**Kick-off: six-legged walking robot**

A university robotics laboratory studies walking on uneven ground. It needs a small six-legged walking robot that its students can program, repair and load with their own instruments. We will build two a year.

What the laboratory needs:

- Carry 2.5 kg of instruments.
- Walk at 50 mm/s or more on a level floor with that load.
- Step over obstacles 25 mm high.
- Run for one hour on a charge, also with instruments aboard.
- For one foothold and one body position, let the software choose between leg postures. Comparing postures is their research topic.
- Let the software tell when a foot has met the ground.
- Weigh no more than 3.3 kg without instruments, so that one person can lift it off the track.
- Stand within a circle of 550 mm, and walk under a 400 mm gantry without instruments.
- Let a person cut all drive power with one blow of the hand, also with instruments aboard. The stop function is to follow ISO 13850.
- Let students change one leg without removing its neighbours.

What it must fit:

- Instruments stand on 25 mm spacers with three M3 screws on a 56 mm circle. They keep within a circle of 140 mm and draw up to 3 A at 11.1 V through a 5.5 x 2.1 mm DC plug.
- The laboratory's chargers and spare batteries are three-cell lithium, 11.1 V, with XT60 connectors. A spare measures 103 x 35 x 24 mm, and the robot must also run from one when no instruments are fitted.

It works indoors on dry test tracks at 15 to 30 °C.

We have a general prototype workshop with machining, sheet metal, welding, printing, laser cutting and an electronics bench. Outside suppliers cover casting, moulding, composites, circuit boards and catalogue drives.

## Design

**What three feet have to carry**

Walking on alternate tripods is the governing case. I allow 2.9 kg for the robot, so with 2.5 kg aboard it weighs 5.4 kg, or 53 N. Three feet carry 17.7 N each when the body is centred. As the body moves over its feet, one foot's share runs from 13.4 to 21.9 N.

**Four joints a leg**

Three joints, yaw, lift and knee, place a foot but leave no continuous choice of posture. A fourth joint gives that choice. At the ankle, a 54 g servo on a leg stretched 290 mm from the lift axis would add 0.15 N m to every lift. I put it at the torso instead, as a roll joint on a radial axis, where the leg doesn't carry it.

The order from the torso is roll, yaw, lift, knee. On the walking circle a roll of 20° is cancelled at the foot by 62° of yaw, and yaw has ±70°.

**Standing wide, walking tall**

With the feet about 212 mm from the centre, the robot stands broadly. The lift axis is 128 mm out, so a loaded tripod would ask 17.7 N x 84 mm = 1.5 N m of each lift joint. Bigger servos would allow that, but 24 of twice the mass would take 2.6 kg of the 3.3 kg.

So the robot draws its feet in to a radius of 149 mm, rises by 40 mm and takes strides of 36 mm. The joints then need:

- Lift: 13.4 N x 39 mm, less the leg's own weight, is about 0.5 N m.
- Knee: 21.9 N x 22 mm = 0.48 N m.
- Roll: 19.8 N x 15.6 mm = 0.31 N m.
- Yaw: it turns about a nearly upright axis and carries little of the weight.

**One servo for the model's 24 joints**

The Dynamixel AX-12A has motor, 254:1 gears, position sensor and driver in one case. It stalls at 1.5 N m at 12 V, about 1.39 at 11.1 V. I rate it at 0.5 N m by heat: 0.5 A in an 8 ohm winding is 2 W. Lift and knee touch that rating at the ends of a stride only. The 24 servos weigh 1.3 kg. Their position error is also the sign that a foot has landed, so nothing fragile sits on the feet.

**The hip: fork, saddle and cage**

Each roll servo stands in the torso with its horn outward, and a printed fork hangs on that horn. There is no second roll bearing. Foot load times its 76 mm from the horn, less the leg's weight, bends the shaft by about 1.2 N m. In an 8 mm acetal shaft that is 24 MPa, about a third of yield. Every step repeats it, so its fatigue life is still to be shown, even for the narrow walk.

Yaw has two supports. The fork's lower arm is screwed to the yaw horn, and its upper arm turns on a 10 mm pin some 70 mm above. The pin belongs to a saddle hooked over the lift servo's tail. The lift servo lies directly on the yaw servo, and two braced side plates tie them into one block.

The fork's back passes 1.5 mm from the torso wall. The roll servo's six screws are therefore sunk 1.8 mm into it, which leaves 1.3 mm over their heads.

**Thigh and shin**

Two plates, 3.5 mm thick, carry the thigh. One is screwed to the lift horn and the other turns on an idler bush, so the servo's output isn't loaded from one side only. The knee servo stands tail up between them.

A bought hinge bracket spans the knee. A slit clamp joins it to a carbon tube of 15 x 13 mm, 175 mm long. At 0.48 N m the tube sees 3 MPa. Its diameter suits a catalogue rubber pole tip, which becomes the foot.

**Energy inside, deck free**

Instruments take the deck, so the main battery goes inside. Hung under the floor, the cells would cost at least 18 mm of the room that a hand needs under the belly. Six 18650 cells fit upright in a ring between the backs of the roll servos instead. Three pairs in series give 11.1 V and 6 Ah and weigh 288 g.

A spare pack straps to the deck in the instruments' place. The robot has one XT60 plug, which takes either battery.

All servos stalled would draw 24 x 1.5 = 36 A, so a 30 A fuse guards the bus. Each leg has two sockets on a ring-shaped hub board, each with its own resettable fuse.

**A stop that a payload can't cover**

A button on top of the deck would vanish under the instruments. A 24 mm mushroom leans out at 45° over the rim instead. Its face begins about 76 mm from the centre, and instruments end at 70. Its opening contact holds a transistor on in the supply, so a broken wire also stops the robot.

Stopped, the robot sinks, and on a bare belly it would leave no room for a hand. Six blocks, printed in one with the bottom plate, therefore reach 100 mm below the belly. They stand 64 mm from the centre, between the legs, so that a shin can still swing in under the torso. Pushed sideways with half the loaded weight, all six see under 2 MPa at the root. One that lands first would see 10 MPa alone, across its printed layers, so a loaded fall onto one block has to be tested before release. They add about 60 g, which the 2.9 kg cover.

**Leads through a turning hip**

One lead serves the roll servo, and a chain serves yaw, lift and knee. The chain crosses from torso to leg on the roll axis, where roll twists it and hardly stretches it. It has a service turn beside the servo's seat for the yaw. At the thigh, the knee lead lies in a duct sunk into the idler plate, out of the hip's sweep.

**Processes for two robots a year**

Moulds make no sense at this volume. Frame, plates, forks, cages, thighs and clamps are printed in PLA, each turned so that its main load runs along the layers where the shape allows. The cell holders are PETG, because the cells get warm. Four posts are turned from acetal. Cell strips, liner and foam pad are laser-cut, and hub and controller are ordinary circuit boards.

**Assembly and service**

Posts and frame go on the bottom plate, then the cell pack, the six roll servos, controller and hub. Each fork is screwed to its horn and takes its saddle. The hip block slides in from outside, and thigh and shin follow. The deck goes on last, over the plugs.

To change a leg, lift the deck, draw that leg's chain plug, remove four yaw horn screws and, with the thigh swung down clear of them, four saddle screws, and slide the hip out.

**Check against the brief**

- Payload, 2.5 kg: met in part. By these static sums the joints hold on a level floor in the tall walk; the roll shaft's fatigue is open. Rising from a bare belly or standing on a wide tripod would ask 1.2 to 1.5 N m, which is stall. The belly blocks let it rise loaded: the feet can start 55 mm outside the lift axes, and with six of them down each lift joint needs 53 N / 6 x 55 mm = 0.49 N m. Drawing them in with four down takes about 0.7 N m for a moment, which is to be tested. Until then the load goes on and comes off while the robot stands tall.
- Speed, 50 mm/s: to be tested. A 36 mm stride in 0.6 s gives 60.
- Obstacles, 25 mm: to be tested without payload. In the level walk the feet are 30 mm up only at mid-swing, so at an obstacle the controller lifts each foot straight up, carries it across and sets it straight down. Missed with payload: a bump of only 10 mm takes the knee to about 0.8 N m. In the tall walk a foot reaches only 2 to 5 mm below the floor. The knees need servos that hold 1.5 N m well short of stall; the robot can then walk lower for more reach, which leaves the lift joint's arm of 39 mm as it is.
- One hour: to be tested without instruments. The cells allow 6 A, or 0.25 A a servo, and half that if instruments draw their full 3 A. Missed with instruments aboard: about 1 A a leg for yaw, lift and knee, some 0.1 A for each roll servo and 0.2 A for the controller make 6.8 A, or 53 minutes, even if the instruments draw nothing. At their full 3 A it is 9.8 A in all, or 37 minutes. The pack needs about 12 Ah, to keep a reserve for ageing and the low-voltage limit, so twelve of these cells and a larger bay.
- Choice of posture: met without payload, 20° of roll either way at mid-stride. With payload on three feet that posture takes the knee to 17.7 N x 40 mm = 0.7 N m, so it needs all six feet down or the stronger knee servos.
- Ground contact: to be tested.
- Mass, 3.3 kg: 2.9 kg in the model, but missed with the open points. Six knee servos of about 82 g instead of 54 g and six more cells of 48 g add 0.46 kg, before the stop circuit. The printed parts must lose whatever goes beyond 0.4 kg.
- Circle, 550 mm: met, about 480 mm.
- Gantry, 400 mm: met, about 350 mm over the battery leads.
- Stop: one blow works with instruments aboard. ISO 13850 is missed so far, since a single transistor does the switching. If it fails shorted, the drives stay live, so a second one in series, on its own button contact, must cut them too, with both tested at each start. That test has to be worked out, as the controller is itself fed behind the transistor, and the whole stop is then to be assessed. The servos have no brakes, so the robot sinks when stopped. The blocks under the belly leave 100 mm for a hand, which takes the ground clearance of the tall walk from 222 to 122 mm.
- Leg change: met, except for the roll servo, which comes out only after the hub.
- Climate, 15 to 30 °C: missed at the warm end. A servo held at its rating warms by about 25 K, to 55 °C, where PLA begins to soften. The printed parts that hold servos must become PETG.
- Instrument screws and supply, spare battery and XT60: met. The supply's fuse is rated 4 A and its plug 5 A, since parts rated 3 A would have no reserve. Under instruments the XT60 plug is hard to reach, so its lead and that of the cells must be lengthened to come out past the rim for charging.

The roll shaft is the part I would watch. If it fails a loaded endurance test, which must come before release, the fork needs a second roll bearing. Drawing the feet in from the wide stance with the payload on would take the shaft to 1.7 N m, or 34 MPa.

**Open points**

Not yet in the model that follows, and each holds up its release:

- doubled stop circuit
- knee servos
- larger battery
- lighter printed parts, in PETG where they hold servos
- longer battery leads

The joint sums then change. Lift has to be worked out again first, as it is at its rating already.

design.py (build123d, millimetres) builds the pieces and their assembly, and ends with product, the parts list, where each made piece names the folder of its shop programs. Its other words: bodies: what moves as one, the first standing still; joins: how the copies of a body hold; joints: a tree, each at 0 in the pose drawn; cables: drawn only; order: each copy with the way it comes from, and how far; show: about six seconds of the product at work; carries: the load of its use; yearly: how many are made in a year; spec: the ratings, loads, sizes and flows of such a product; drives: what moves each axis; tools: tool points with their payload; balances: it walks, flies, swims or balances. Part 1 of 3:

FILE: design.py
"""Six-legged walking robot: roll, yaw, lift and knee on each leg, 24 bus servos, printed links, carbon shins."""

import math
from collections import defaultdict

from build123d import *


# Skeleton
LEGS = 6
PITCH = 360 / LEGS
FIRST_LEG = -90
HIP_Z = 247  # lift axes above the floor
ROLL_DROP = 18.5  # roll axis below the lift axis
YAW_R = 102.5
LIFT_OUT = 25.5
KNEE_OUT, KNEE_DROP = 71.5, 40.5
SHIN_L = 210
RANGE = {"roll": (-90, 90), "yaw": (-70, 70), "lift": (-85, 100), "knee": (-68, 103)}  # limits kept in the servos; the knee swings from the hip cage to its own servo
STANCE = [(3.5, 2, 1), (1, 3, 2), (2, -1, -0.5), (2.5, 0, 0), (5.5, 3, 7.5), (1.5, -2, 0.5)]  # roll, yaw and knee of each leg
WALK_R, WALK_RISE, HALF_STRIDE, STEP_H = 149, 40, 18, 30  # it walks tall, with its feet drawn in under the hips

# Dynamixel AX-12A: x runs from the axis to the tail, z to the horn
CASE_HEAD, CASE_TAIL, CASE_W, CASE_FACE = 11.5, 34, 24, 16
RAIL_FROM, RAIL_TO, RAIL_W, RAIL_T = 2.5, 38.5, 32, 5
SIDE_HOLES, SIDE_ROW = (6.5, 14.5, 22.5, 30.5), 13.5
TAIL_HOLE, TAIL_ROW = 36, 8
NUT_SEAT = 14
BULGE_H, BULGE_W, BULGE_TO = 3, 19.4, 32.2
HORN_D, HORN_FACE, HORN_T, HORN_PCD, HORN_SHAFT = 22, 21, 4.5, 16, 8
HORN_WELL, HORN_WELL_D, HORN_SCREW = 2.2, 5.6, 6
IDLER_BOSS_D, IDLER_DEPTH = 9, 7.5
SOCKET_X, SOCKET_Y, SOCKET_DEPTH = 15.5, 5, 7
PLUG_W, PLUG_T, PLUG_L, PLUG_GRIP, CRIMP_IN = 9.4, 4, 7.5, 0.02, 2
WIRE_PITCH, WIRE_D, CONTACT_D, CONTACT_L = 2.5, 1.3, 0.7, 4.5
SEAM, LAMP_AT, LAMP_WINDOW = 0.3, -7, (5, 6)
CORNER_SCREW, CORNER_WELL_D, CORNER_WELL = (-9.6, 10), 4.4, 2.5
TYPE_PANEL_AT, TYPE_PANEL, ID_PANEL_AT, ID_PANEL = 20.5, (6, 16), 26, (7, 7)
BUSH_D, BUSH_CAP_D, BUSH_CAP_T, BUSH_SINK, WASHER_D = 8, 10, 1, 1.2, 11

# Fits of the printed pieces
M2_CLEAR, M2_BORE, M3_CLEAR = 2.3, 4.2, 3.4
NUT_AF, NUT_T, NUT_POCKET = 4, 1.6, 4.1
PLAY, EDGE = 0.3, 0.5
ARM_T = 3.5  # cage sides, femur plates, seat walls and the bracket's arms
HEAD_SINK = 1

# Coxa fork and pivot saddle
FORK_W, FORK_BACK, FORK_BACK_T, FORK_ARM_T = 25, 73, 4.5, 4
FORK_TOP, FORK_HUMP, FORK_GUSSET, FORK_SINK = 20, 1.5, 6, 1.8
YAW_SERVO_DROP = 2 * CASE_FACE
FORK_FLOOR = -YAW_SERVO_DROP - HORN_FACE
PIVOT_D, PIVOT_FLOAT = 10, 0.5
SADDLE_FROM, SADDLE_TO, SADDLE_HOLE, SADDLE_NOTCH = -14, 22.5, 2.1, 5
HOOK_FOOT, HOOK_PLAY = 4, 0.1
SADDLE_PINS = [(SIDE_HOLES[0], -SIDE_ROW), (TAIL_HOLE, -TAIL_ROW)]
SADDLE_SCREW, HOOK_SCREW = (LIFT_OUT - x for x, _ in SADDLE_PINS)

# Hip cage: circles (x, y, radius) that the outline runs round, hollow ones with a negative radius
CAGE_BOTTOM, LEDGE_T, LEDGE_FROM, LUG_R, BRACE_W = -50, 2, 6, 3.3, 3.6
CAGE_OUTLINE = [(-10.5, 12.7, 3.3), (-10.5, -10, 3.3), (2, -48.5, 1.5), (32.5, -48.5, 1.5), (LIFT_OUT, 0, 17), (SADDLE_SCREW, SIDE_ROW, 3.5), (12.5, 19, -3)]
CAGE_OPENING = [(-5.5, -16.8), (4, -44), (29.5, -44), (33.5, -16.8)]
CAGE_BRACES = [((-4, -16.5), (31, -44.5)), ((3, -44.5), (34, -20))]
CAGE_SCREWS = [(TAIL_HOLE, TAIL_ROW), (SIDE_HOLES[2], SIDE_ROW)]
LEDGE_SCREWS = (SIDE_HOLES[1], SIDE_HOLES[3])
GROOVE_W, GROOVE_DEPTH = 7, 1.8

# Femur plates
FEMUR_OUTLINE = [(1.5, 1.8, 13.5), (28, -2, 25.3), (60, -61.5, -40), (87.5, -20.5, 1), (76.5, 4.3, 12), (68, -1.7, 18), (35, 10.7, -15)]
EAR_HOLE_D, EAR_HOLE_UP = 12, 6  # like the window, it passes a bus plug
WINDOW_AT, WINDOW_W, WINDOW_H = (32.5, -13.5), 11, 8.5
DUCT_AT, DUCT_ANGLE, DUCT_L, DUCT_RAMP = (WINDOW_AT[0] + WINDOW_W / 2, WINDOW_AT[1] + 1), 35, 17, 6  # the knee lead's duct in the idler plate
DUCT_W, DUCT_DEPTH, DUCT_SIDE, DUCT_SLIT, DUCT_LIP, DUCT_LIP_W = 4.6, 2.3, 0.7, 1.1, 0.6, 6.4
DIMPLE = 0.5
PAD_W, PAD_FROM, PAD_TO = 34, -21.5, -1
KNEE_SCREWS = [(SIDE_HOLES[2], SIDE_ROW), (SIDE_HOLES[2], -SIDE_ROW), (TAIL_HOLE, TAIL_ROW), (TAIL_HOLE, -TAIL_ROW)]

# Knee bracket (Robotis FP04-F2), shin clamp, tube and foot
BRACKET_BASE, BRACKET_W, BRACKET_RIB, BRACKET_FLOOR = 26.5, 24.5, 7, 2
BRACKET_ROW, BRACKET_POCKET_W, BRACKET_POCKETS = 7.5, 6.6, ((-15.3, 7.6), (0, 9), (15.3, 7.6))
CLAMP_L, CLAMP_R, CLAMP_SLIT, CLAMP_EAR, CLAMP_EAR_T = 40, 13.5, 0.8, 18.7, 3
FLANGE_W, FLANGE_T, FLANGE_HOLE = 40, 4, (8, 16)
FLANGE_NUT = 1.8
CLAMP_ROW, CLAMP_HOLES, CLAMP_EAR_R = 15.4, (9.5, 17.5, 25.5, 33.5), 3
TUBE_D, TUBE_BORE, TUBE_L = 15, 13, 175
FOOT_L, FOOT_TIP_R, FOOT_BORE = 28.5, 9.5, 14.6
FOOT_SOLE = SHIN_L - BRACKET_BASE - TUBE_L

# Torso: heights are from the underside of the frame
TORSO_FLAT, FRAME_H, TOP_T, BOTTOM_T = 71.5, 65, 3, 3.6
ROLL_H = RAIL_TO
FRAME_Z = HIP_Z - ROLL_DROP - ROLL_H
SEAT_IN = TORSO_FLAT - ARM_T
ROLL_SERVO_R = SEAT_IN - CASE_FACE
SEAT_W, CHEEK_FROM, GUSSET_FROM, FLOOR_T = 38, 61, 63, 3
TAB_Y, TAB_W, TAB_T = 14.5, 6, 2
ROLL_SCREWS = [(x, side * SIDE_ROW) for x in (SIDE_HOLES[0], *SIDE_HOLES[2:]) for side in (1, -1)]
SEAT_SINK = 1.8  # their heads lie nearly flush: the fork sweeps over them, and leans toward them while its leg hangs
POST_D, POST_THREAD, POST_DRILL = 6, 9, 12
POSTS = [(x, y) for y in (-45, 45) for x in (-20.5, 20.5)]
SLOT_W, SLOT_FROM, SLOT_TO, SLOT_Y = 5, 43, 61, 7.5
INNER_SLOT_R, INNER_SLOT_L = 35.5, 15
HATCH_L, HATCH_W, KEYHOLE_D = 17, 13, 10
BELLY_R, BELLY_T = 42, 4
BLOCK_R, BLOCK_ROOT_D, BLOCK_TIP_D, BLOCK_H = 64, 14, 10, 100  # they keep room for a hand below the skid, and stand clear of shins that swing in under it
MOUNT_PCD, MOUNT_AT, MOUNT_BOSS_D, MOUNT_BOSS_H, MOUNT_DEPTH = 56, 90, 8, 5, 7
INSERT_D, INSERT_L, INSERT_SINK, SPACER_SEAT_D = 4, 4, 2, 6.6
MOUNTS = 3
RIM_CUTOUT = [(67, -12.5), (67, 12.5), (60.5, 0)]
SIDE_CUTOUT = [(63.5, 16), (50.5, 12.5), (57.5, 3.5)]

# Cells, in a ring between the roll servos
CELL_D, CELL_L, CELL_RING, CELL_BUTTON, BAY_R, BAY_H = 18.4, 65, 19.8, 1.2, 32.5, 8
RECESS, STRIP_T, STRIP_W, STRIP_TAB, STRIP_TAB_W = 3.2, 0.3, 12, 24, 8
WELD_SLIT = (9, 0.8)
MINUS_AT, PLUS_AT = 150, 270  # each tab lies between the two cells of its own pair
HOLDER_BORE, HOLDER_R, HOLDER_H = 18.6, 10.5, 8
COVER_R, COVER_HOLE_R, LINER_T = 23.2, 9, 0.5
POLE_RING_D, POLE_RING_BORE, POLE_RING_T = 17.5, 9, 0.3
CELL_Z = LINER_T + STRIP_T - RECESS
PAD_T = 3  # squeezed to 2.1 by the top plate

# Boards
BOARD_T, HUB_Z = 1.6, 53.6
HUB_IN, HUB_OUT, HUB_LOBE_W, HUB_FLAT, HUB_FLAT_W = 33.5, 61, 28, 49, 30
STOP_AT, PROTECTION_AT, CONTROLLER_AT, HUB_FLAT_AT = 60, 180, 240, 300
HUB_LOBES = {PROTECTION_AT: 64, CONTROLLER_AT: 67}
HUB_NOTCH, HUB_NOTCH_W = 56, 28  # for the stop switch and two leads
PILLAR_R, PILLAR_D, PILLARS, PILLAR_PILOT, HUB_HOLE = 41, 7, (0, 60, 120, 240), 2.3, 3.2
CARD_R, CARD_W, CARD_H, CARD_GRIP, CARD_PLAY = 62, 28, 50, 1.5, 0.4
BUS_MOUTH, BUS_BODY, BUS_PIN_D, BUS_DEPTH = 6.6, (9.9, 7.9, 4.9), 0.85, 5
ROLL_PIN, LEG_PIN = (47, 0), (54.5, -3.5)  # middle pins of a leg's two sockets
UPRIGHT_H, UPRIGHT_OFFSET = 6, 0.65
CARD_PIN = (5.5, 36)
LINK_PIN = (48.5, -CARD_PIN[0])
HEADER_AT, HEADER_PITCH, HEADER_PIN_D = (0, 46.2), 2.54, 1
INLET_PADS_R, INLET_PADS_PITCH, INLET_PADS_D = 38, 7.8, 2.5
AUX_PADS_R, AUX_PADS_PITCH, AUX_PADS_D = 52, 4.8, 1.6

# Each leg's chain lead: x runs out along the roll axis, and heights are from it. The service turn hangs beside the servo's seat, behind the forks
TURN_X, TURN_Y, TURN_W, TURN_H, TURN_PITCH = 62.5, -33, 23, 31, 6
TURN_TOP, TURN_TOP_AT_STOP = 19, 1
LOOP_X, CROSSING_X = 80.5, 81  # between fork and hip the lead rises through the roll axis

# Emergency stop: a mushroom button in a 16 mm panel hole. It leans out over the far rim, past the edge of the deck and of what stands on it
STOP_R, STOP_DROP, STOP_TILT = 72, 7, 45
POD_R, POD_T, PANEL_T = 12, 7, 3
POD_RIB_W, POD_RIB_H, POD_RIB_L, POD_RIB_FOOT = 3, 4, 22, 1.5
STOP_D, STOP_BARREL, STOP_TAB, STOP_TAB_PITCH = 16, 13, (2.8, 0.5, 5), 5
STOP_BEZEL_D, STOP_BEZEL_T, STOP_H, STOP_STEM, STOP_TRAVEL = 19, 2.5, 11.5, 10, 3
STOP_CAP_D, STOP_CAP_RIM, STOP_CAP_TOP = 24, 18, 20
STOP_NUT_D, STOP_NUT_T = 19, 3
STOP_LEG, STOP_PIN = 2, (53, 8)  # its socket on the hub, beside those of the third leg

# Top pack and its straps: x runs along the pack, heights are from the top plate
PACK_AT, PACK_FROM, PACK_TO, PACK_NOSE, PACK_W, PACK_H = 30, -38, 65, 10, 35, 24
STRAP_W, STRAP_T, STRAP_SLOT_R, STRAP_SLOT_L, STRAP_SLOT_W, STRAP_RIB = 28, 1.2, 65.5, 31, 2, 2.4
STRAP_AT_RIM, STRAP_AT_PACK = 0, 26
XT60_W, XT60_T, XT60_HALF, XT60_WALL, XT60_PITCH = 15.6, 8.1, 8, 0.9, 7.2
MINUS, PLUS = XT60_PITCH / 2, -XT60_PITCH / 2  # an XT60 has its minus pole at the cut corners
PACK_WIRE_D, CELL_WIRE_D, SLEEVE_D, SLEEVE_L, CUP_L = 3.8, 3.2, 4.8, 13, 4.5
BALANCE_PLUG = (7.5, 12.3, 4.1)


def polar(r, angle, side=0.0):
    """The point at radius r toward angle, and side to the left of that line."""
    c, s = math.cos(math.radians(angle)), math.sin(math.radians(angle))
    return (r * c - side * s, r * s + side * c)


def belt(circles):
    """The face inside a band of lines and arcs laid anticlockwise round the circles."""
    runs = []
    for (x0, y0, r0), (x1, y1, r1) in zip(circles, circles[1:] + circles[:1]):
        a = math.atan2(y1 - y0, x1 - x0) - math.asin((r1 - r0) / math.hypot(x1 - x0, y1 - y0))
        runs.append((Vector(x0 + r0 * math.sin(a), y0 - r0 * math.cos(a)), Vector(x1 + r1 * math.sin(a), y1 - r1 * math.cos(a))))
    edges = []
    for (start, end), (onward, _) in zip(runs, runs[1:] + runs[:1]):
        edges += [Edge.make_line(start, end), Edge.make_tangent_arc(end, (end - start).normalized(), onward)]
    return Face(Wire(edges))


def outline(points):
    """A polygon, anticlockwise whichever way its corners are listed."""
    area = sum(a[0] * b[1] - a[1] * b[0] for a, b in zip(points, points[1:] + points[:1]))
    return Face(Wire.make_polygon([Vector(*p) for p in (points if area > 0 else points[::-1])]))


def level(z):
    return Plane.XY.offset(z)


def flipped(spots):
    return [(x, -y) for x, y in spots]


def rail_holes():
    """Each hole of a servo's rails, and the way that its nut pocket opens."""
    return [(x, s * SIDE_ROW, s * 90) for x in SIDE_HOLES for s in (1, -1)] + [(TAIL_HOLE, s * TAIL_ROW, 0) for s in (1, -1)]


# ---------------------------------------------------------------- legs


def make_coxa_fork():
    """Origin on the yaw axis, level with the lift axis; x points away from the torso.
    It hangs on the roll horn alone. Walking with the payload bends that shaft by 1.2 N m, which is 24 MPa;
    drawing the feet in from the wide stance with it, by up to 1.7 N m, which is 34 MPa and half of what the acetal yields at."""
    back, inner, tip = FORK_BACK - YAW_R, FORK_BACK + FORK_BACK_T - YAW_R, FORK_W / 2
    bottom, roof = FORK_FLOOR - FORK_ARM_T, CASE_FACE + PIVOT_FLOAT
    with BuildPart() as fork:
        with BuildSketch(Plane.XZ) as side:
            add(outline([(back, bottom), (tip, bottom), (tip, FORK_FLOOR), (inner + FORK_GUSSET, FORK_FLOOR), (inner, FORK_FLOOR + FORK_GUSSET), (inner, roof),
                         (tip, roof), (tip, FORK_TOP), (back + 15, FORK_TOP), (back + 9, FORK_TOP + FORK_HUMP), (back, FORK_TOP + FORK_HUMP)]))
            corners = side.vertices()
            fillet([v for v in corners if abs(v.X - back) < 0.01], 3)
            fillet([v for v in side.vertices() if v.Y > FORK_TOP - 0.01 and back + 8 < v.X < 0], 10)
            fillet([v for v in side.vertices() if abs(v.X - inner) < 0.01 and v.Y > 0], 1)
            fillet([v for v in side.vertices() if inner - 0.01 < v.X < 0 and bottom + 1 < v.Y < 0], 3)
        extrude(amount=FORK_W / 2, both=True)
        with BuildSketch(level(bottom - 1)):
            with Locations((tip, 0)):
                Rectangle(2 * tip, FORK_W + 2)
            Circle(tip, mode=Mode.SUBTRACT)
        extrude(amount=FORK_TOP - bottom + 4, mode=Mode.SUBTRACT)
        with Locations((0, 0, roof)):
            Cylinder(PIVOT_D / 2 + PLAY / 2, 2 * FORK_ARM_T + 2, mode=Mode.SUBTRACT)
            Cone(PIVOT_D / 2 + PLAY / 2 + EDGE, PIVOT_D / 2 + PLAY / 2, EDGE, align=(Align.CENTER, Align.CENTER, Align.MIN), mode=Mode.SUBTRACT)
        # Two AX-12A horn faces
        with BuildSketch(level(bottom)):
            Circle(HORN_SHAFT / 2)
            with PolarLocations(HORN_PCD / 2, 4):
                Circle(M2_CLEAR / 2)
        extrude(amount=FORK_ARM_T, mode=Mode.SUBTRACT)
        roll_face = Plane((inner, 0, -ROLL_DROP), x_dir=(0, 1, 0), z_dir=(1, 0, 0))
        with Locations(roll_face):
            Hole(HORN_SHAFT / 2, FORK_BACK_T)
            with PolarLocations(HORN_PCD / 2, 4):
                Cylinder(M2_CLEAR / 2, 2 * FORK_BACK_T, mode=Mode.SUBTRACT)
                Cylinder(M2_BORE / 2, 2 * FORK_SINK, mode=Mode.SUBTRACT)
    return fork.part


def make_pivot_saddle():
    """Lies between the lift servo's rails and carries the upper yaw pin. Its hook takes the leg's pull on the servo's tail."""
    half, tail, seat = CASE_FACE - RAIL_T - PLAY / 2, LIFT_OUT - CASE_TAIL - HOOK_PLAY, CASE_W / 2
    with BuildPart() as saddle:
        with BuildSketch(Plane.XZ):
            add(outline([(SADDLE_FROM, HOOK_FOOT), (tail, HOOK_FOOT), (tail, seat - 2), (tail + 2, seat), (SADDLE_TO, seat), (SADDLE_TO, CASE_FACE), (SADDLE_FROM + 3, CASE_FACE), (SADDLE_FROM, CASE_FACE - 3)]))
        extrude(amount=half, both=True)
        chamfer(saddle.edges().filter_by(Axis.Z).group_by(Axis.X)[-1], 1.2)
        with BuildSketch(level(CASE_FACE)):
            Circle(PIVOT_D / 2)
        extrude(amount=FORK_TOP + 0.6 - CASE_FACE)
        chamfer(saddle.edges().group_by(Axis.Z)[-1], EDGE)
        with BuildSketch(Plane.XZ):  # the tips of two tail screws hold the hook down
            with Locations((HOOK_SCREW, TAIL_ROW)):
                Circle(SADDLE_HOLE / 2)
        extrude(amount=half, both=True, mode=Mode.SUBTRACT)
        for s in (1, -1):  # those of two rail screws stand in open notches, and keep it from sliding back
            with BuildSketch(Plane.XZ.offset(s * half)):
                SlotCenterPoint((SADDLE_SCREW, seat), (SADDLE_SCREW, SIDE_ROW), SADDLE_HOLE)
            extrude(amount=-s * SADDLE_NOTCH, mode=Mode.SUBTRACT)
    return saddle.part


def make_cage_horn_side():
    """Origin on the yaw axis; x points outward, y up and z to the lift horn."""
    outer, reach = CASE_FACE + ARM_T, BULGE_W / 2 + PLAY
    ledge_top = CAGE_BOTTOM + LEDGE_T
    with BuildPart() as cage:
        with BuildSketch(level(CASE_FACE)):
            add(belt(CAGE_OUTLINE))
        extrude(amount=ARM_T)
        chamfer(cage.edges().group_by(Axis.Z)[-1], EDGE)
        with BuildSketch(level(CASE_FACE)):
            add(outline(CAGE_OPENING))
            with Locations((LIFT_OUT, 0)):
                Circle(17, mode=Mode.SUBTRACT)
            for a, b in CAGE_BRACES:
                SlotCenterPoint(((a[0] + b[0]) / 2, (a[1] + b[1]) / 2), b, BRACE_W, mode=Mode.SUBTRACT)
            with Locations((LIFT_OUT, 0)):
                Circle(HORN_D / 2 + PLAY)
            with Locations((LIFT_OUT - (BULGE_TO + PLAY) / 2, 0)):
                RectangleRounded(BULGE_TO + PLAY, 2 * reach, 1)
        extrude(amount=ARM_T, mode=Mode.SUBTRACT)
        # The ledge under the yaw servo's rail, and the keeper over its tail
        floor = Plane((0, CAGE_BOTTOM, 0), x_dir=(1, 0, 0), z_dir=(0, 1, 0))
        for height, start in ((0, LEDGE_FROM), (-CASE_FACE - CAGE_BOTTOM + PLAY, BULGE_TO - 4)):
            with BuildSketch(floor.offset(height)):
                add(outline([(start, -CASE_FACE), (start, -reach), (BULGE_TO + PLAY, -reach), (BULGE_TO + PLAY, -TAIL_ROW), (TAIL_HOLE + LUG_R, -TAIL_ROW), (BULGE_TO + 1, -CASE_FACE)]))
                with Locations((TAIL_HOLE, -TAIL_ROW)):
                    Circle(LUG_R)
            extrude(amount=LEDGE_T)
        with BuildSketch(floor):  # AX-12A rail holes
            with Locations(*[(x, -SIDE_ROW) for x in LEDGE_SCREWS]):
                Circle(M2_CLEAR / 2)
        extrude(amount=ledge_top - CAGE_BOTTOM, mode=Mode.SUBTRACT)
        with BuildSketch(floor):
            with Locations(*[(x, -SIDE_ROW) for x in LEDGE_SCREWS]):
                Circle(M2_BORE / 2)
        extrude(amount=-1, mode=Mode.SUBTRACT)
        with Locations(*[(LIFT_OUT - x, -y, outer) for x, y in CAGE_SCREWS + SADDLE_PINS]):
            CounterBoreHole(M2_CLEAR / 2, M2_BORE / 2, HEAD_SINK, ARM_T)
    return cage.part


def make_cage_idler_side():
    horn_side = make_cage_horn_side()
    with BuildPart() as cage:
        add(mirror(horn_side, Plane.XY, mode=Mode.PRIVATE))
        with BuildSketch(level(-CASE_FACE - ARM_T)):  # keeps the lead below the femur plate's sweep
            with Locations((LIFT_OUT - SOCKET_X, -SIDE_ROW)):
                Rectangle(GROOVE_W, 10)
        extrude(amount=GROOVE_DEPTH, mode=Mode.SUBTRACT)
    return cage.part


def femur_blank():
    """What both femur plates share. Origin on the lift axis; x points outward, y up and z away from the servos."""
    outer, notch = HORN_FACE + ARM_T, BULGE_W + 2 * PLAY
    with BuildPart() as plate:
        with BuildSketch(level(HORN_FACE)):
            add(belt(FEMUR_OUTLINE))
            with Locations((KNEE_OUT, EAR_HOLE_UP)):
                Circle(EAR_HOLE_D / 2, mode=Mode.SUBTRACT)
            with Locations(WINDOW_AT):
                RectangleRounded(WINDOW_W, WINDOW_H, 1, mode=Mode.SUBTRACT)
        extrude(amount=ARM_T)
        chamfer(plate.edges().group_by(Axis.Z)[-1], EDGE)
        with BuildSketch(level(CASE_FACE)) as pad:
            left, right = KNEE_OUT - PAD_W / 2, KNEE_OUT + PAD_W / 2
            add(outline([(left, PAD_FROM), (right, PAD_FROM), (right, PAD_TO - 7), (right - 6, PAD_TO), (left + 6, PAD_TO), (left, PAD_TO - 7)]))
            fillet(pad.vertices(), 2)
        extrude(amount=HORN_FACE - CASE_FACE)
        with BuildSketch(level(CASE_FACE)):
            with Locations((KNEE_OUT, (BULGE_TO + PLAY) / 2 - KNEE_DROP)):
                RectangleRounded(notch, BULGE_TO + PLAY, 1)
        extrude(amount=outer - CASE_FACE, mode=Mode.SUBTRACT)
        # AX-12A rail holes
        with Locations(*[(KNEE_OUT - y, x - KNEE_DROP, outer) for x, y, _ in rail_holes() if x >= SIDE_HOLES[2]]):
            CounterBoreHole(M2_CLEAR / 2, M2_BORE / 2, HORN_FACE - CASE_FACE, outer - CASE_FACE)
    return plate.part


def make_femur_horn_plate():
    blank = femur_blank()
    with BuildPart() as plate:
        add(blank)
        with BuildSketch(level(HORN_FACE)):  # AX-12A horn face
            Circle(HORN_SHAFT / 2)
            with PolarLocations(HORN_PCD / 2, 4):
                Circle(M2_CLEAR / 2)
        extrude(amount=ARM_T, mode=Mode.SUBTRACT)
    return plate.part


DUCT = Pos(*DUCT_AT, -HORN_FACE) * Rot(0, 0, DUCT_ANGLE)


def make_femur_idler_plate():
    blank = femur_blank()
    with BuildPart() as plate:
        add(mirror(blank, Plane.XY, mode=Mode.PRIVATE))
        with Locations(Plane((0, 0, -HORN_FACE - ARM_T), z_dir=(0, 0, -1))):  # Robotis idler bush
            CounterBoreHole(BUSH_D / 2 + PLAY / 2, BUSH_CAP_D / 2 + PLAY, BUSH_CAP_T, ARM_T)
            with PolarLocations(HORN_PCD / 2, 4):
                Hole(M2_CLEAR / 2, DIMPLE)
        # The hip sweeps past the inner face up to 53 from the axis. That far the knee lead lies sunk in a duct,
        # its three wires pressed in one by one between two lips
        mouth = Plane(DUCT * Plane.YZ.offset(-DUCT_W / 2).location)
        with BuildSketch(mouth):
            Rectangle(DUCT_LIP_W, DUCT_LIP, align=(Align.CENTER, Align.MIN))
        extrude(amount=DUCT_W / 2 + DUCT_L)
        half, neck = DUCT_W / 2, DUCT_SLIT / 2
        side = [(half, -DUCT_DEPTH), (half, DUCT_SIDE - DUCT_DEPTH), (neck, DUCT_SIDE - DUCT_DEPTH + half - neck), (neck, DUCT_LIP)]
        with BuildSketch(mouth):
            add(outline(side + [(-x, y) for x, y in side[::-1]]))
        extrude(amount=DUCT_W / 2 + DUCT_L, mode=Mode.SUBTRACT)
        with BuildSketch(Plane(DUCT * Plane.XZ.location)):
            add(outline([(DUCT_L, -DUCT_DEPTH), (DUCT_L + DUCT_RAMP, 0), (DUCT_L, 0)]))
        extrude(amount=half, both=True, mode=Mode.SUBTRACT)
        with BuildSketch(level(-HORN_FACE)):
            with Locations(WINDOW_AT):
                RectangleRounded(WINDOW_W, WINDOW_H, 1)
        extrude(amount=DUCT_LIP, mode=Mode.SUBTRACT)
    return plate.part


def make_shin_clamp():
    """Origin under the bracket, on the tube's axis. Both ears are slit; each takes heads on one face and nuts on the other."""
    ear = [(CLAMP_EAR_T, CLAMP_EAR), (CLAMP_EAR_T, CLAMP_ROW + 1), (9.5, 9)]
    half = ear + [(x, -y) for x, y in ear[::-1]]
    feet = [(sx * FLANGE_HOLE[0], sy * FLANGE_HOLE[1]) for sx in (1, -1) for sy in (1, -1)]
    with BuildPart() as clamp:
        with BuildSketch():
            Circle(CLAMP_R)
            add(outline(half + [(-x, -y) for x, y in half]))
        extrude(amount=-CLAMP_L)
        with BuildSketch(Plane.YZ):
            for s in (1, -1):
                add(outline([(s * CLAMP_R, 0), (s * (CLAMP_EAR + 1), 0), (s * (CLAMP_EAR + 1), CLAMP_R - CLAMP_EAR - 1)]))
                with Locations((s * CLAMP_EAR, -CLAMP_L)):
                    Rectangle(2 * CLAMP_EAR_R, 2 * CLAMP_EAR_R)
                with Locations((s * (CLAMP_EAR - CLAMP_EAR_R), CLAMP_EAR_R - CLAMP_L)):
                    Circle(CLAMP_EAR_R, mode=Mode.SUBTRACT)
        extrude(amount=CLAMP_R, both=True, mode=Mode.SUBTRACT)
        with BuildSketch():
            with GridLocations(BRACKET_W / 2 + CLAMP_EAR_T + 1, 1, 2, 1):
                RectangleRounded(BRACKET_W / 2 - CLAMP_EAR_T - 1, FLANGE_W, 1.5)
        extrude(amount=-FLANGE_T)
        CounterBoreHole(TUBE_D / 2, (TUBE_D + PLAY) / 2, FLANGE_T + 1, CLAMP_L)  # relieved where it isn't slit
        with BuildSketch(level(-CLAMP_L)):
            Rectangle(CLAMP_SLIT, FLANGE_W)
        extrude(amount=CLAMP_L - FLANGE_T - 1, mode=Mode.SUBTRACT)
        with Locations((0, 0, -CLAMP_L)):
            Cone(TUBE_D / 2 + EDGE, TUBE_D / 2, EDGE, align=(Align.CENTER, Align.CENTER, Align.MIN), mode=Mode.SUBTRACT)
        with BuildSketch(Plane.YZ):
            with Locations(*[(s * CLAMP_ROW, -z) for z in CLAMP_HOLES for s in (1, -1)]):
                Circle(M2_CLEAR / 2)
        extrude(amount=CLAMP_R, both=True, mode=Mode.SUBTRACT)
        for s in (1, -1):
            with BuildSketch(Plane.YZ.offset(s * CLAMP_EAR_T)):
                with Locations(*[(-s * CLAMP_ROW, -z) for z in CLAMP_HOLES]):
                    Circle(M2_BORE / 2)
                with Locations(*[(s * CLAMP_ROW, -z) for z in CLAMP_HOLES]):
                    RegularPolygon(NUT_POCKET / 2, 6, major_radius=False, rotation=30)
            extrude(amount=s * CLAMP_R, mode=Mode.SUBTRACT)
        with BuildSketch():  # FP04-F2 base holes
            with Locations(*feet):
                Circle(M2_CLEAR / 2)
        extrude(amount=-FLANGE_T, mode=Mode.SUBTRACT)
        with BuildSketch(level(FLANGE_NUT - FLANGE_T)):
            with Locations(*feet):
                RegularPolygon(NUT_POCKET / 2, 6, major_radius=False)
        extrude(amount=-FLANGE_NUT, mode=Mode.SUBTRACT)
    return clamp.part


def make_knee_bracket():
    """Origin on the knee axis; x points outward, y up and z to the horn."""
    outer, half = HORN_FACE + ARM_T, BRACKET_W / 2
    rib_top, floor = BRACKET_RIB - BRACKET_BASE, BRACKET_FLOOR - BRACKET_BASE
    with BuildPart() as bracket:
        with BuildSketch(Plane.ZY) as section:
            add(outline([(-outer, HORN_D), (-outer, 6 - BRACKET_BASE), (-FLANGE_W / 2, -BRACKET_BASE), (FLANGE_W / 2, -BRACKET_BASE), (outer, 6 - BRACKET_BASE),
                         (outer, HORN_D), (HORN_FACE, HORN_D), (HORN_FACE, rib_top), (-HORN_FACE, rib_top), (-HORN_FACE, HORN_D)]))
            fillet([v for v in section.vertices() if abs(v.Y - rib_top) < 0.01], 5)
        extrude(amount=half, both=True)
        with BuildSketch():
            add(belt([(0, 0, HORN_D / 2), (1 - half, -12, 1), (1 - half, -BRACKET_BASE - 2, 1), (half - 1, -BRACKET_BASE - 2, 1), (half - 1, -12, 1)]))
        extrude(amount=outer, both=True, mode=Mode.INTERSECT)
        base = Plane((0, floor, 0), x_dir=(1, 0, 0), z_dir=(0, 1, 0))
        sunk = [(x, y) for x in (-FLANGE_HOLE[0], 0, FLANGE_HOLE[0]) for y in (-HORN_PCD / 2, HORN_PCD / 2)] + [(0, 0)]
        with BuildSketch(base):  # pockets and sunk holes either side of a middle bar
            for y, length in BRACKET_POCKETS:
                with Locations((BRACKET_ROW, y), (-BRACKET_ROW, y)):
                    RectangleRounded(BRACKET_POCKET_W, length, 1)
            with Locations(*sunk):
                Circle(M2_BORE / 2)
        extrude(amount=BRACKET_RIB + 5, mode=Mode.SUBTRACT)
        with BuildSketch(base):
            with GridLocations(2 * FLANGE_HOLE[0], FLANGE_HOLE[1], 2, 3):
                Circle(M2_CLEAR / 2)
            with Locations(*sunk):
                Circle(M2_CLEAR / 2)
        extrude(amount=-BRACKET_FLOOR, mode=Mode.SUBTRACT)
        for s in (1, -1):
            with Locations(Plane((0, 0, s * outer), x_dir=(1, 0, 0), z_dir=(0, 0, s))):
                CounterBoreHole(BUSH_D / 2 + 0.1, BUSH_CAP_D / 2 + 0.2, BUSH_CAP_T, ARM_T)
                with PolarLocations(HORN_PCD / 2, 4):
                    CounterBoreHole(M2_CLEAR / 2, M2_BORE / 2, HEAD_SINK, ARM_T)
            with Locations((7.5, -15, s * outer), (-7.5, -15, s * outer)):
                Cylinder(1, 4, mode=Mode.SUBTRACT)
            with Locations((0, 3.5 - BRACKET_BASE, s * outer)):
                Box(8, 9, 4, mode=Mode.SUBTRACT)
            with Locations(Plane((s * half, (rib_top - BRACKET_BASE) / 2, 0), z_dir=(s, 0, 0))):  # gate marks
                Hole(0.8, SEAM)
    return bracket.part


def make_shin_tube():
    with BuildPart() as tube:
        with BuildSketch():
            Circle(TUBE_D / 2)
            Circle(TUBE_BORE / 2, mode=Mode.SUBTRACT)
        extrude(amount=-TUBE_L)
        chamfer([e for e in tube.edges().filter_by(GeomType.CIRCLE) if e.radius > TUBE_BORE / 2 + 0.1], PLAY)
    return tube.part


def make_foot():
    """Origin at the tip. A round end, and three ribs."""
    bore = FOOT_BORE / 2
    with BuildPart() as foot:
        with BuildSketch(Plane.XZ):
            with BuildLine():
                RadiusArc((0, 0), (FOOT_TIP_R, FOOT_TIP_R - 1), -FOOT_TIP_R)
                ThreePointArc((FOOT_TIP_R, FOOT_TIP_R - 1), (10.5, 15), (10.1, 18.5))
                ThreePointArc((10.1, 18.5), (10.7, 21.5), (9.5, 24.5))
                ThreePointArc((9.5, 24.5), (10, 26.8), (9, FOOT_L))
                Polyline((9, FOOT_L), (bore + 0.8, FOOT_L), (bore, FOOT_L - 2), (bore, FOOT_SOLE), (0, FOOT_SOLE), (0, 0))
            make_face()
        revolve(axis=Axis.Z)
    return foot.part


# ---------------------------------------------------------------- servo


def make_servo_case():
    with BuildPart() as case:
        with BuildSketch() as plan:
            with Locations(((CASE_TAIL - CASE_HEAD) / 2, 0)):
                Rectangle(CASE_TAIL + CASE_HEAD, CASE_W)
            fillet(plan.vertices().group_by(Axis.X)[0], 2.5)
            chamfer(plan.vertices().group_by(Axis.X)[-1], 2)
        extrude(amount=CASE_FACE, both=True)
        for z in (RAIL_T - CASE_FACE, CASE_FACE - RAIL_T - SEAM):  # seams of the three shells
            with BuildSketch(level(z)):
                Rectangle(2 * RAIL_TO, RAIL_W)
                add(offset(plan.sketch_local, -SEAM, mode=Mode.PRIVATE), mode=Mode.SUBTRACT)
            extrude(amount=SEAM, mode=Mode.SUBTRACT)
        with Locations((-CASE_HEAD, 0, LAMP_AT)):  # window of the status lamp
            Box(2 * SEAM, *LAMP_WINDOW, mode=Mode.SUBTRACT)
        edge = [(RAIL_FROM, CASE_W / 2), (RAIL_FROM + 1, RAIL_W / 2)]
        for x in SIDE_HOLES[:-1]:
            edge += [(x + 3.4, RAIL_W / 2), (x + 4, RAIL_W / 2 - 0.8), (x + 4.6, RAIL_W / 2)]
        edge += [(CASE_TAIL - 0.5, RAIL_W / 2), (RAIL_TO, CASE_W / 2 - 1), (RAIL_TO, 4.5), (RAIL_TO - 2, 3)]
        for z in (-CASE_FACE, CASE_FACE - RAIL_T):
            with BuildSketch(level(z)):
                add(outline(edge + [(x, -y) for x, y in edge[::-1]]))
            extrude(amount=RAIL_T)
        for z in (-NUT_SEAT, NUT_SEAT - NUT_T - 0.2):
            with BuildSketch(level(z)):
                with Locations(*[Location((x, y), angle) for x, y, angle in rail_holes()]):
                    add(outline([(-2.35, 0), (-1.18, -2.05), (3, -2.05), (3, 2.05), (-1.18, 2.05)]))
            extrude(amount=NUT_T + 0.2, mode=Mode.SUBTRACT)
        with BuildSketch():
            with Locations(*[(x, y) for x, y, _ in rail_holes()]):
                Circle(M2_CLEAR / 2)
        extrude(amount=CASE_FACE, both=True, mode=Mode.SUBTRACT)
        # Horn side: the gear cover's bulge and the output bearing
        with BuildSketch(level(CASE_FACE)):
            with Locations(((BULGE_TO + 8) / 2, 0)):
                RectangleRounded(BULGE_TO - 8, BULGE_W, 1.5)
            Circle(HORN_D / 2 + 0.6, mode=Mode.SUBTRACT)
        extrude(amount=BULGE_H)
        with Locations((0, 0, CASE_FACE)):
            Hole(HORN_SHAFT / 2 + 0.05, 6)
        with BuildSketch(level(CASE_FACE)):  # the ends of two case screws, in open corners
            with Locations(CORNER_SCREW, *flipped([CORNER_SCREW])):
                Circle(CORNER_WELL_D / 2)
                Circle(1, mode=Mode.SUBTRACT)
        extrude(amount=-CORNER_WELL, mode=Mode.SUBTRACT)
        # Idler side: boss, cable guides and the two bus sockets
        with BuildSketch(level(-CASE_FACE)):
            Circle(IDLER_BOSS_D / 2)
            with Locations(*[(BULGE_TO - 4, s * (BULGE_W / 2 - 2.7)) for s in (1, -1)]):
                RectangleRounded(8, 5.4, 1)
        extrude(amount=-BULGE_H)
        with BuildSketch(level(-CASE_FACE - BULGE_H)):
            Circle(1.5)
        extrude(amount=IDLER_DEPTH, mode=Mode.SUBTRACT)
        with BuildSketch(level(-CASE_FACE)):
            with Locations((SOCKET_X, SOCKET_Y), (SOCKET_X, -SOCKET_Y)):
                add(plug_section())
        extrude(amount=SOCKET_DEPTH, mode=Mode.SUBTRACT)
        with BuildSketch(level(SOCKET_DEPTH - CASE_FACE)):
            with Locations((SOCKET_X, SOCKET_Y), (SOCKET_X, -SOCKET_Y)):
                with GridLocations(1, WIRE_PITCH, 1, 3):
                    Circle(CONTACT_D / 2)
        extrude(amount=-CONTACT_L)
        with BuildSketch(level(-CASE_FACE)):
            with Locations(*[(x, s * 8.5) for x in (-8, 21) for s in (1, -1)]):
                Circle(1.3)
        extrude(amount=1.5, mode=Mode.SUBTRACT)
        for x, z, panel in ((TYPE_PANEL_AT, CASE_FACE + BULGE_H, TYPE_PANEL), (ID_PANEL_AT, -CASE_FACE, ID_PANEL)):  # sunk panels for the labels
            with Locations((x, 0, z)):
                Box(*panel, 2 * SEAM, mode=Mode.SUBTRACT)
    return case.part


def make_servo_horn():
    with BuildPart() as horn:
        with BuildSketch(level(HORN_FACE)):
            Circle(HORN_D / 2)
        extrude(amount=-HORN_T)
        chamfer(horn.edges().group_by(Axis.Z)[-1], PLAY)
        with BuildSketch(level(HORN_FACE - HORN_T)):
            with PolarLocations(HORN_PCD / 2, 4):
                Circle(1)
        extrude(amount=HORN_T, mode=Mode.SUBTRACT)
        with BuildSketch(level(HORN_FACE - HORN_T)):
            Circle(HORN_SHAFT / 2)
        extrude(amount=CASE_FACE - 6 - HORN_FACE + HORN_T)
        with Locations((0, 0, HORN_FACE)):
            CounterBoreHole(1.25, HORN_WELL_D / 2, HORN_WELL, HORN_WELL + HORN_SCREW + 1.5)
    return horn.part


def make_idler_washer():
    """Sits on the servo's idler boss."""
    boss = CASE_FACE + BULGE_H
    with BuildPart() as washer:
        with BuildSketch(Plane.XZ):
            add(outline([(IDLER_BOSS_D / 2 + 0.05, 1 - boss), (WASHER_D / 2, 1 - boss), (WASHER_D / 2, 0.1 - HORN_FACE), (BUSH_D / 2 + 0.05, 0.1 - HORN_FACE), (BUSH_D / 2 + 0.05, -boss), (IDLER_BOSS_D / 2 + 0.05, -boss)]))
        revolve(axis=Axis.Z)
    return washer.part


BUSH_FACE = HORN_FACE + ARM_T + 0.2


def make_idler_bush():
    boss = CASE_FACE + BULGE_H
    with BuildPart() as bush:
        with BuildSketch(Plane.XZ):
            add(outline([(1.6, -boss), (BUSH_D / 2 - PLAY, -boss), (BUSH_D / 2, -boss - PLAY), (BUSH_D / 2, BUSH_CAP_T - BUSH_FACE), (BUSH_CAP_D / 2, BUSH_CAP_T - BUSH_FACE),
                         (BUSH_CAP_D / 2, -BUSH_FACE), (2.9, -BUSH_FACE), (2.9, BUSH_SINK - BUSH_FACE), (1.6, BUSH_SINK - BUSH_FACE)]))
        revolve(axis=Axis.Z)
    return bush.part


def plug_section(more=0.0, poles=3):
    """Molex 5264: two cut corners key it."""
    t, w = PLUG_T / 2 + more, (PLUG_W + (poles - 3) * WIRE_PITCH) / 2 + more
    return outline([(-t, -w), (t - 1, -w), (t, 1 - w), (t, w - 1), (t - 1, w), (-t, w)])


def make_bus_plug(poles=3):
    """Origin at its nose; the wires leave toward -z."""
    with BuildPart() as plug:
        with BuildSketch():
            add(plug_section(PLUG_GRIP, poles))
        extrude(amount=-PLUG_L)
        with BuildSketch():
            with GridLocations(1, WIRE_PITCH, 1, poles):
                Rectangle(CONTACT_D + PLAY, CONTACT_D + PLAY)
        extrude(amount=-CONTACT_L - PLAY, mode=Mode.SUBTRACT)
        with BuildSketch(level(-PLUG_L)):
            with GridLocations(1, WIRE_PITCH, 1, poles):
                Rectangle(2.2, 1.7)
        extrude(amount=CRIMP_IN, mode=Mode.SUBTRACT)
    return plug.part


def make_stop_plug():
    return make_bus_plug(poles=2)


# ---------------------------------------------------------------- torso


def torso_plate(thickness, gaps):
    """A twelve-sided plate with a pair of slots over each servo, and three cut-outs in each of the gaps between them."""
    with BuildPart() as plate:
        with BuildSketch() as plan:
            RegularPolygon(TORSO_FLAT, 2 * LEGS, major_radius=False, rotation=PITCH / 4)
            fillet(plan.vertices(), 3)
            with PolarLocations(0, LEGS, FIRST_LEG):
                with Locations(*[((SLOT_FROM + SLOT_TO) / 2, s * SLOT_Y) for s in (1, -1)]):
                    SlotOverall(SLOT_TO - SLOT_FROM, SLOT_W, mode=Mode.SUBTRACT)
            for corners in (RIM_CUTOUT, SIDE_CUTOUT, [(x, -y) for x, y in SIDE_CUTOUT]) if gaps else ():
                cutout = outline(corners)
                with Locations(*[Rot(0, 0, angle) for angle in gaps]):
                    add(cutout.fillet_2d(EDGE, cutout.vertices()), mode=Mode.SUBTRACT)
            with Locations(*POSTS):
                Circle(M3_CLEAR / 2, mode=Mode.SUBTRACT)
        extrude(amount=thickness)
    return plate.part


def cover_plan(more=0.0, tab_at=PITCH / 2):
    """The outline of the cell pack, with its strips and one tab."""
    with BuildSketch() as plan:
        with PolarLocations(CELL_RING, LEGS):
            Circle(HOLDER_R + more)
        Circle(COVER_R + more)
        with Locations(polar(STRIP_TAB, tab_at)):
            Circle(STRIP_TAB_W / 2 + EDGE + more)
    return plan.sketch


GAPS = [k * PITCH for k in range(LEGS)]
MOUNT_SPOTS = [polar(MOUNT_PCD / 2, MOUNT_AT + k * 360 / MOUNTS) for k in range(MOUNTS)]


STOP_PANEL = Rot(0, 0, STOP_AT) * Pos(STOP_R, 0, TOP_T - STOP_DROP) * Rot(0, STOP_TILT, 0)  # x runs down its slope

def stop_pod():
    """The sloping panel of the emergency stop. Its shoulders reach under the top plate's rim, and two ribs lead a hand's blow into the plate."""
    shoulders = [(0, POD_R), (-2 * POD_R, POD_R), (-2 * POD_R, -POD_R), (0, -POD_R)]
    rib = [(0, 0), (0, -POD_RIB_H), (POD_RIB_W, -POD_RIB_H), (POD_RIB_W, -POD_RIB_FOOT), (POD_RIB_W + POD_RIB_FOOT, 0)]
    with BuildPart() as pod:
        with BuildSketch(Plane(STOP_PANEL)):
            add(belt([(0, 0, POD_R), *[(x, y, POD_RIB_W) for x, y in shoulders]]))
        extrude(amount=-POD_T)
        split(bisect_by=level(TOP_T), keep=Keep.BOTTOM)
        with BuildSketch(Plane(Rot(0, 0, STOP_AT) * Plane.YZ.offset(TORSO_FLAT).location)):
            for s in (1, -1):
                add(outline([(s * (POD_R + y), z) for y, z in rib]))
        extrude(amount=-POD_RIB_L)
    return pod.part


def make_top_plate():
    blank, pod = torso_plate(TOP_T, [angle for angle in GAPS if angle != STOP_AT]), stop_pod()
    bar_from = STRAP_SLOT_R + STRAP_SLOT_W / 2
    with BuildPart() as plate:
        add(blank)
        with BuildSketch(Plane(STOP_PANEL)):  # the rim is cut back to the stop's panel
            Rectangle(3 * POD_R, 2 * POD_R)
        extrude(amount=POD_R, mode=Mode.SUBTRACT)
        add(pod)
        with Locations(STOP_PANEL * Pos(0, 0, -POD_T) * Rot(180, 0, 0)):  # 16 mm panel hole, and room for the ring nut
            CounterBoreHole((STOP_D + PLAY) / 2, STOP_NUT_D / 2 + PLAY, POD_T - PANEL_T, POD_T)
        with BuildSketch(level(TOP_T)):  # ribbed bars that the straps pull on
            with PolarLocations((bar_from + TORSO_FLAT) / 2, 2, PACK_AT + 90):
                Rectangle(TORSO_FLAT - bar_from, STRAP_SLOT_L + 1)
        extrude(amount=-TOP_T - STRAP_RIB)
        with BuildSketch():  # bosses of the payload's inserts, between the cells
            with Locations(*MOUNT_SPOTS):
                Circle(MOUNT_BOSS_D / 2)
        extrude(amount=-MOUNT_BOSS_H)
        with Locations(*[(*spot, TOP_T) for spot in MOUNT_SPOTS]):  # they lie sunk, clear of the top pack's skin
            CounterBoreHole(INSERT_D / 2, SPACER_SEAT_D / 2, INSERT_SINK, MOUNT_DEPTH)
        with BuildSketch():
            with PolarLocations(INNER_SLOT_R, 2 * LEGS):
                SlotOverall(INNER_SLOT_L, SLOT_W, rotation=90)
            with PolarLocations(SEAT_IN + TAB_T / 2, LEGS, FIRST_LEG):
                with Locations((0, TAB_Y), (0, -TAB_Y)):
                    Rectangle(TAB_T + PLAY, TAB_W + PLAY)
            with PolarLocations(STRAP_SLOT_R, 2, PACK_AT + 90):  # for the straps
                SlotOverall(STRAP_SLOT_L, STRAP_SLOT_W, rotation=90)
            # The plate lifts off over both XT60 plugs and the payload's plug
            with Locations(*[Rot(0, 0, angle) * Pos(INNER_SLOT_R + (SLOT_W - HATCH_L) / 2, 0) for angle in (HUB_FLAT_AT, MINUS_AT)]):
                RectangleRounded(HATCH_L, HATCH_W, 1)
            with Locations(polar(AUX_PADS_R, FIRST_LEG, SLOT_Y)):
                Circle(KEYHOLE_D / 2)
        extrude(amount=TOP_T, mode=Mode.SUBTRACT)
    return plate.part


def make_bottom_plate():
    blank, recess = torso_plate(BOTTOM_T, []), cover_plan(PLAY, MINUS_AT)  # whole between the servos, where the belly blocks stand
    with BuildPart() as plate:
        add(blank)
        Cone(BELLY_R - BELLY_T, BELLY_R, BELLY_T, align=(Align.CENTER, Align.CENTER, Align.MAX))  # a solid skid under the cells
        with PolarLocations(BLOCK_R, LEGS):  # belly blocks
            Cone(BLOCK_TIP_D / 2, BLOCK_ROOT_D / 2, BELLY_T + BLOCK_H, align=(Align.CENTER, Align.CENTER, Align.MAX))
        chamfer(plate.edges().group_by(Axis.Z)[0], 1)
        with BuildSketch(level(BOTTOM_T)):  # takes the end of the cell pack
            add(recess)
        extrude(amount=-RECESS, mode=Mode.SUBTRACT)
    return plate.part


def make_torso_frame():
    """Six servo seats on a floor, round the bay of the cells."""
    pocket_from, pocket_w = ROLL_SERVO_R - CASE_FACE - BULGE_H - PLAY, RAIL_W + 2 * PLAY
    bay = cover_plan(PLAY, MINUS_AT)
    with BuildPart() as seat:
        with BuildSketch(Plane.YZ.offset(SEAT_IN)):
            with Locations((0, FRAME_H / 2)):
                Rectangle(SEAT_W, FRAME_H)
            with Locations((0, ROLL_H)):
                Circle(HORN_D / 2 + PLAY, mode=Mode.SUBTRACT)
                Rectangle(HORN_D + 2 * PLAY, FRAME_H, align=(Align.CENTER, Align.MIN), mode=Mode.SUBTRACT)
                Rectangle(BULGE_W + 2 * PLAY, BULGE_TO + PLAY, align=(Align.CENTER, Align.MAX), mode=Mode.SUBTRACT)
        extrude(amount=ARM_T)
        with BuildSketch():
            with Locations(*[((CHEEK_FROM + SEAT_IN) / 2, s * (SEAT_W + pocket_w) / 4) for s in (1, -1)]):
                Rectangle(SEAT_IN - CHEEK_FROM, (SEAT_W - pocket_w) / 2)
        extrude(amount=HUB_Z)
        for y in (SEAT_W / 2, -pocket_w / 2):  # gussets above the hub
            with BuildSketch(Plane.XZ.offset(-y)):
                add(outline([(GUSSET_FROM, HUB_Z), (SEAT_IN, HUB_Z), (SEAT_IN, FRAME_H)]))
            extrude(amount=(SEAT_W - pocket_w) / 2)
        with BuildSketch(level(FRAME_H)):
            with Locations((SEAT_IN + TAB_T / 2, TAB_Y), (SEAT_IN + TAB_T / 2, -TAB_Y)):
                Rectangle(TAB_T, TAB_W)
        extrude(amount=TOP_T - 0.2)
        chamfer(seat.edges().group_by(Axis.Z)[-1], PLAY)
        with Locations(Plane.YZ.offset(TORSO_FLAT)):  # AX-12A rail holes
            with Locations(*[(y, ROLL_H - x) for x, y in ROLL_SCREWS]):
                CounterBoreHole(M2_CLEAR / 2, M2_BORE / 2, SEAT_SINK, ARM_T)
    with BuildPart() as frame:
        with BuildSketch():
            RegularPolygon(TORSO_FLAT - 1, 2 * LEGS, major_radius=False, rotation=PITCH / 4)
            with PolarLocations(0, LEGS):
                add(outline([(54, -7), (66.5, -14), (66.5, 14), (54, 7)]), mode=Mode.SUBTRACT)
            with Locations(*POSTS):
                Circle(POST_D / 2 + PLAY / 2, mode=Mode.SUBTRACT)
        extrude(amount=FLOOR_T)
        with BuildSketch():  # bay
            Circle(BAY_R)
        extrude(amount=BAY_H)
        with BuildSketch():  # pillars of the hub
            with Locations(*[polar(PILLAR_R, a) for a in PILLARS]):
                Circle(PILLAR_D / 2)
        extrude(amount=HUB_Z)
        for angle in (CONTROLLER_AT, PROTECTION_AT):  # card guides
            with Locations(Rot(0, 0, angle)):
                with Locations(*[(CARD_R - BOARD_T / 2, s * (CARD_W / 2 + 0.6), HUB_Z / 2) for s in (1, -1)]):
                    Box(BOARD_T + 4, 2 * CARD_GRIP + 1.2, HUB_Z)
                with Locations((CARD_R - BOARD_T / 2, 0, (HUB_Z - CARD_H - 0.2) / 2)):
                    Box(BOARD_T + 4, CARD_W, HUB_Z - CARD_H - 0.2)
                with Locations((CARD_R - BOARD_T / 2, 0, HUB_Z - 0.2)):
                    Box(BOARD_T + CARD_PLAY, CARD_W + CARD_PLAY, 2 * CARD_H, mode=Mode.SUBTRACT)
        with BuildSketch():
            with PolarLocations(0, LEGS, FIRST_LEG):
                with Locations(((pocket_from + SEAT_IN) / 2, 0)):
                    Rectangle(SEAT_IN - pocket_from, BULGE_W + 2 * PLAY)
                with Locations((ROLL_SERVO_R - PLAY / 2, 0)):
                    Rectangle(2 * CASE_FACE + PLAY, pocket_w)
            add(bay)
        extrude(amount=HUB_Z, mode=Mode.SUBTRACT)
        with PolarLocations(0, LEGS, FIRST_LEG):
            add(seat.part)
        with Locations(*[(*polar(PILLAR_R, a), HUB_Z) for a in PILLARS]):
            Hole(PILLAR_PILOT / 2, 10)
    return frame.part


def make_post():
    with BuildPart() as post:
        point = 1.25 / math.tan(math.radians(59))
        end = [(0, POST_DRILL + point), (1.25, POST_DRILL), (1.25, POST_THREAD), (1.5, POST_THREAD), (1.5, 0), (POST_D / 2 - PLAY, 0), (POST_D / 2, PLAY)]  # M3
        with BuildSketch(Plane.XZ):
            add(outline(end + [(r, FRAME_H - z) for r, z in end[::-1]]))
        revolve(axis=Axis.Z)
    return post.part


# ---------------------------------------------------------------- cells and boards


def strip_plan(cells, tab=False):
    """A band over neighbouring cells, from the one on the x axis anticlockwise. The tab stands out between the first two.
    Over each pole it has a slit, which the two electrodes straddle, so that the welding current goes through the can.
    Nickel-plated steel of 0.43 milliohm a square: at the pack's 30 A a series strip loses 0.6 W and stands 7 K over its welds."""
    spots = [polar(CELL_RING, k * PITCH) for k in range(cells)]
    with BuildSketch() as plan:
        for a, b in zip(spots, spots[1:]):
            SlotCenterPoint(((a[0] + b[0]) / 2, (a[1] + b[1]) / 2), b, STRIP_W)
        if tab:
            a, b = polar(CELL_RING - 2, PITCH / 2), polar(STRIP_TAB, PITCH / 2)
            SlotCenterPoint(((a[0] + b[0]) / 2, (a[1] + b[1]) / 2), b, STRIP_TAB_W)
        with PolarLocations(CELL_RING, cells, angular_range=cells * PITCH):
            SlotOverall(*WELD_SLIT, rotation=90, mode=Mode.SUBTRACT)
    return plan.sketch


def make_series_strip():
    plan = strip_plan(4)
    with BuildPart() as strip:
        extrude(plan, amount=STRIP_T, dir=(0, 0, 1))
    return strip.part


def make_pole_strip():
    plan = strip_plan(2, tab=True)
    with BuildPart() as strip:
        extrude(plan, amount=STRIP_T, dir=(0, 0, 1))
    return strip.part


def cover(thickness):
    plan = cover_plan()
    with BuildPart() as sheet:
        with BuildSketch():
            add(plan)
            Circle(COVER_HOLE_R, mode=Mode.SUBTRACT)
        extrude(amount=thickness)
    return sheet.part


def make_cell_pad():
    """Insulates the upper strips and presses the pack down."""
    return cover(PAD_T)


def make_cell_liner():
    """Fish paper under the lower strips."""
    return cover(LINER_T)


def make_cell_holder():
    """Keeps the six cans apart, and centres the pack in its bay."""
    with BuildPart() as holder:
        with BuildSketch():
            with PolarLocations(CELL_RING, LEGS):
                Circle(HOLDER_R)
            with PolarLocations(CELL_RING, LEGS):
                Circle(HOLDER_BORE / 2, mode=Mode.SUBTRACT)
        extrude(amount=HOLDER_H)
        with PolarLocations(CELL_RING, LEGS):
            with Locations((0, 0, HOLDER_H)):
                Cone(HOLDER_BORE / 2, HOLDER_BORE / 2 + PLAY, PLAY, align=(Align.CENTER, Align.CENTER, Align.MAX), mode=Mode.SUBTRACT)
    return holder.part


def make_pole_ring():
    """Covers the can's rim round a cell's plus pole."""
    with BuildPart() as ring:
        with BuildSketch():
            Circle(POLE_RING_D / 2)
            Circle(POLE_RING_BORE / 2, mode=Mode.SUBTRACT)
        extrude(amount=POLE_RING_T)
    return ring.part


def make_cell():
    with BuildPart() as cell:
        r = CELL_D / 2
        with BuildSketch(Plane.XZ):
            add(outline([(0, 0), (r - 0.4, 0), (r, 0.5), (r, CELL_L - CELL_BUTTON - 0.5), (r - 0.4, CELL_L - CELL_BUTTON), (3.3, CELL_L - CELL_BUTTON), (3.3, CELL_L), (0, CELL_L)]))
        revolve(axis=Axis.Z)
    return cell.part


LEG_ANGLES = [FIRST_LEG + k * PITCH for k in range(LEGS)]


def hub_plan():
    with BuildSketch() as plan:
        Circle(HUB_OUT)
        with Locations(*[Rot(0, 0, a) * Pos(r - 10, 0) for a, r in HUB_LOBES.items()]):
            RectangleRounded(20, HUB_LOBE_W, 2)
        with Locations(Rot(0, 0, HUB_FLAT_AT) * Pos(HUB_FLAT + 10, 0)):
            RectangleRounded(20, HUB_FLAT_W, 3, mode=Mode.SUBTRACT)
        with Locations(Rot(0, 0, STOP_AT) * Pos(HUB_NOTCH + 10, 0)):
            RectangleRounded(20, HUB_NOTCH_W, 1, mode=Mode.SUBTRACT)
        Circle(HUB_IN, mode=Mode.SUBTRACT)
        with Locations(*POSTS):
            Circle(POST_D / 2 + 0.5, mode=Mode.SUBTRACT)
        with Locations(*[polar(PILLAR_R, a) for a in PILLARS]):
            Circle(HUB_HOLE / 2, mode=Mode.SUBTRACT)
    return plan.sketch


def make_hub_board():
    plan = hub_plan()
    with BuildPart() as board:
        extrude(plan, amount=BOARD_T, dir=(0, 0, 1))
        with BuildSketch():
            with Locations(*[polar(ROLL_PIN[0], a, ROLL_PIN[1] + k * WIRE_PITCH) for a in LEG_ANGLES for k in (-1, 0, 1)],
                           *[polar(LEG_PIN[0] + k * WIRE_PITCH, a, LEG_PIN[1]) for a in LEG_ANGLES for k in (-1, 0, 1)],
                           *[polar(LINK_PIN[0], CONTROLLER_AT, LINK_PIN[1] + k * WIRE_PITCH) for k in (-1, 0, 1)],
                           *[polar(STOP_PIN[0] + s * WIRE_PITCH / 2, LEG_ANGLES[STOP_LEG], STOP_PIN[1]) for s in (1, -1)]):
                Circle(BUS_PIN_D / 2)
            with Locations(*[polar(INLET_PADS_R, HUB_FLAT_AT, s * INLET_PADS_PITCH / 2) for s in (1, -1)]):
                Circle(INLET_PADS_D / 2)
            with Locations(*[polar(AUX_PADS_R + s * AUX_PADS_PITCH / 2, FIRST_LEG, SLOT_Y) for s in (1, -1)]):
                Circle(AUX_PADS_D / 2)
        extrude(amount=BOARD_T, mode=Mode.SUBTRACT)
    return board.part


def make_controller_board():
    """Origin at the middle of its lower edge; the parts face the cells."""
    with BuildPart() as board:
        with BuildSketch():
            with Locations((0, CARD_H / 2)):
                RectangleRounded(CARD_W, CARD_H, 1)
            with Locations(*[(CARD_PIN[0] + k * WIRE_PITCH, CARD_PIN[1]) for k in (-1, 0, 1)]):
                Circle(BUS_PIN_D / 2, mode=Mode.SUBTRACT)
            with Locations(HEADER_AT):
                with GridLocations(HEADER_PITCH, HEADER_PITCH, 3, 2):
                    Circle(HEADER_PIN_D / 2, mode=Mode.SUBTRACT)
        extrude(amount=BOARD_T)
    return board.part


def make_protection_board():
    with BuildPart() as board:
        with Locations((0, CARD_H / 2, BOARD_T / 2)):
            Box(CARD_W, CARD_H, BOARD_T)
        with BuildSketch(level(BOARD_T)):
            with Locations((0, 16)):
                with GridLocations(10, 8, 2, 3):
                    Rectangle(6.5, 6)
            with Locations((0, 32)):
                Rectangle(5, 4)
        extrude(amount=2)
    return board.part
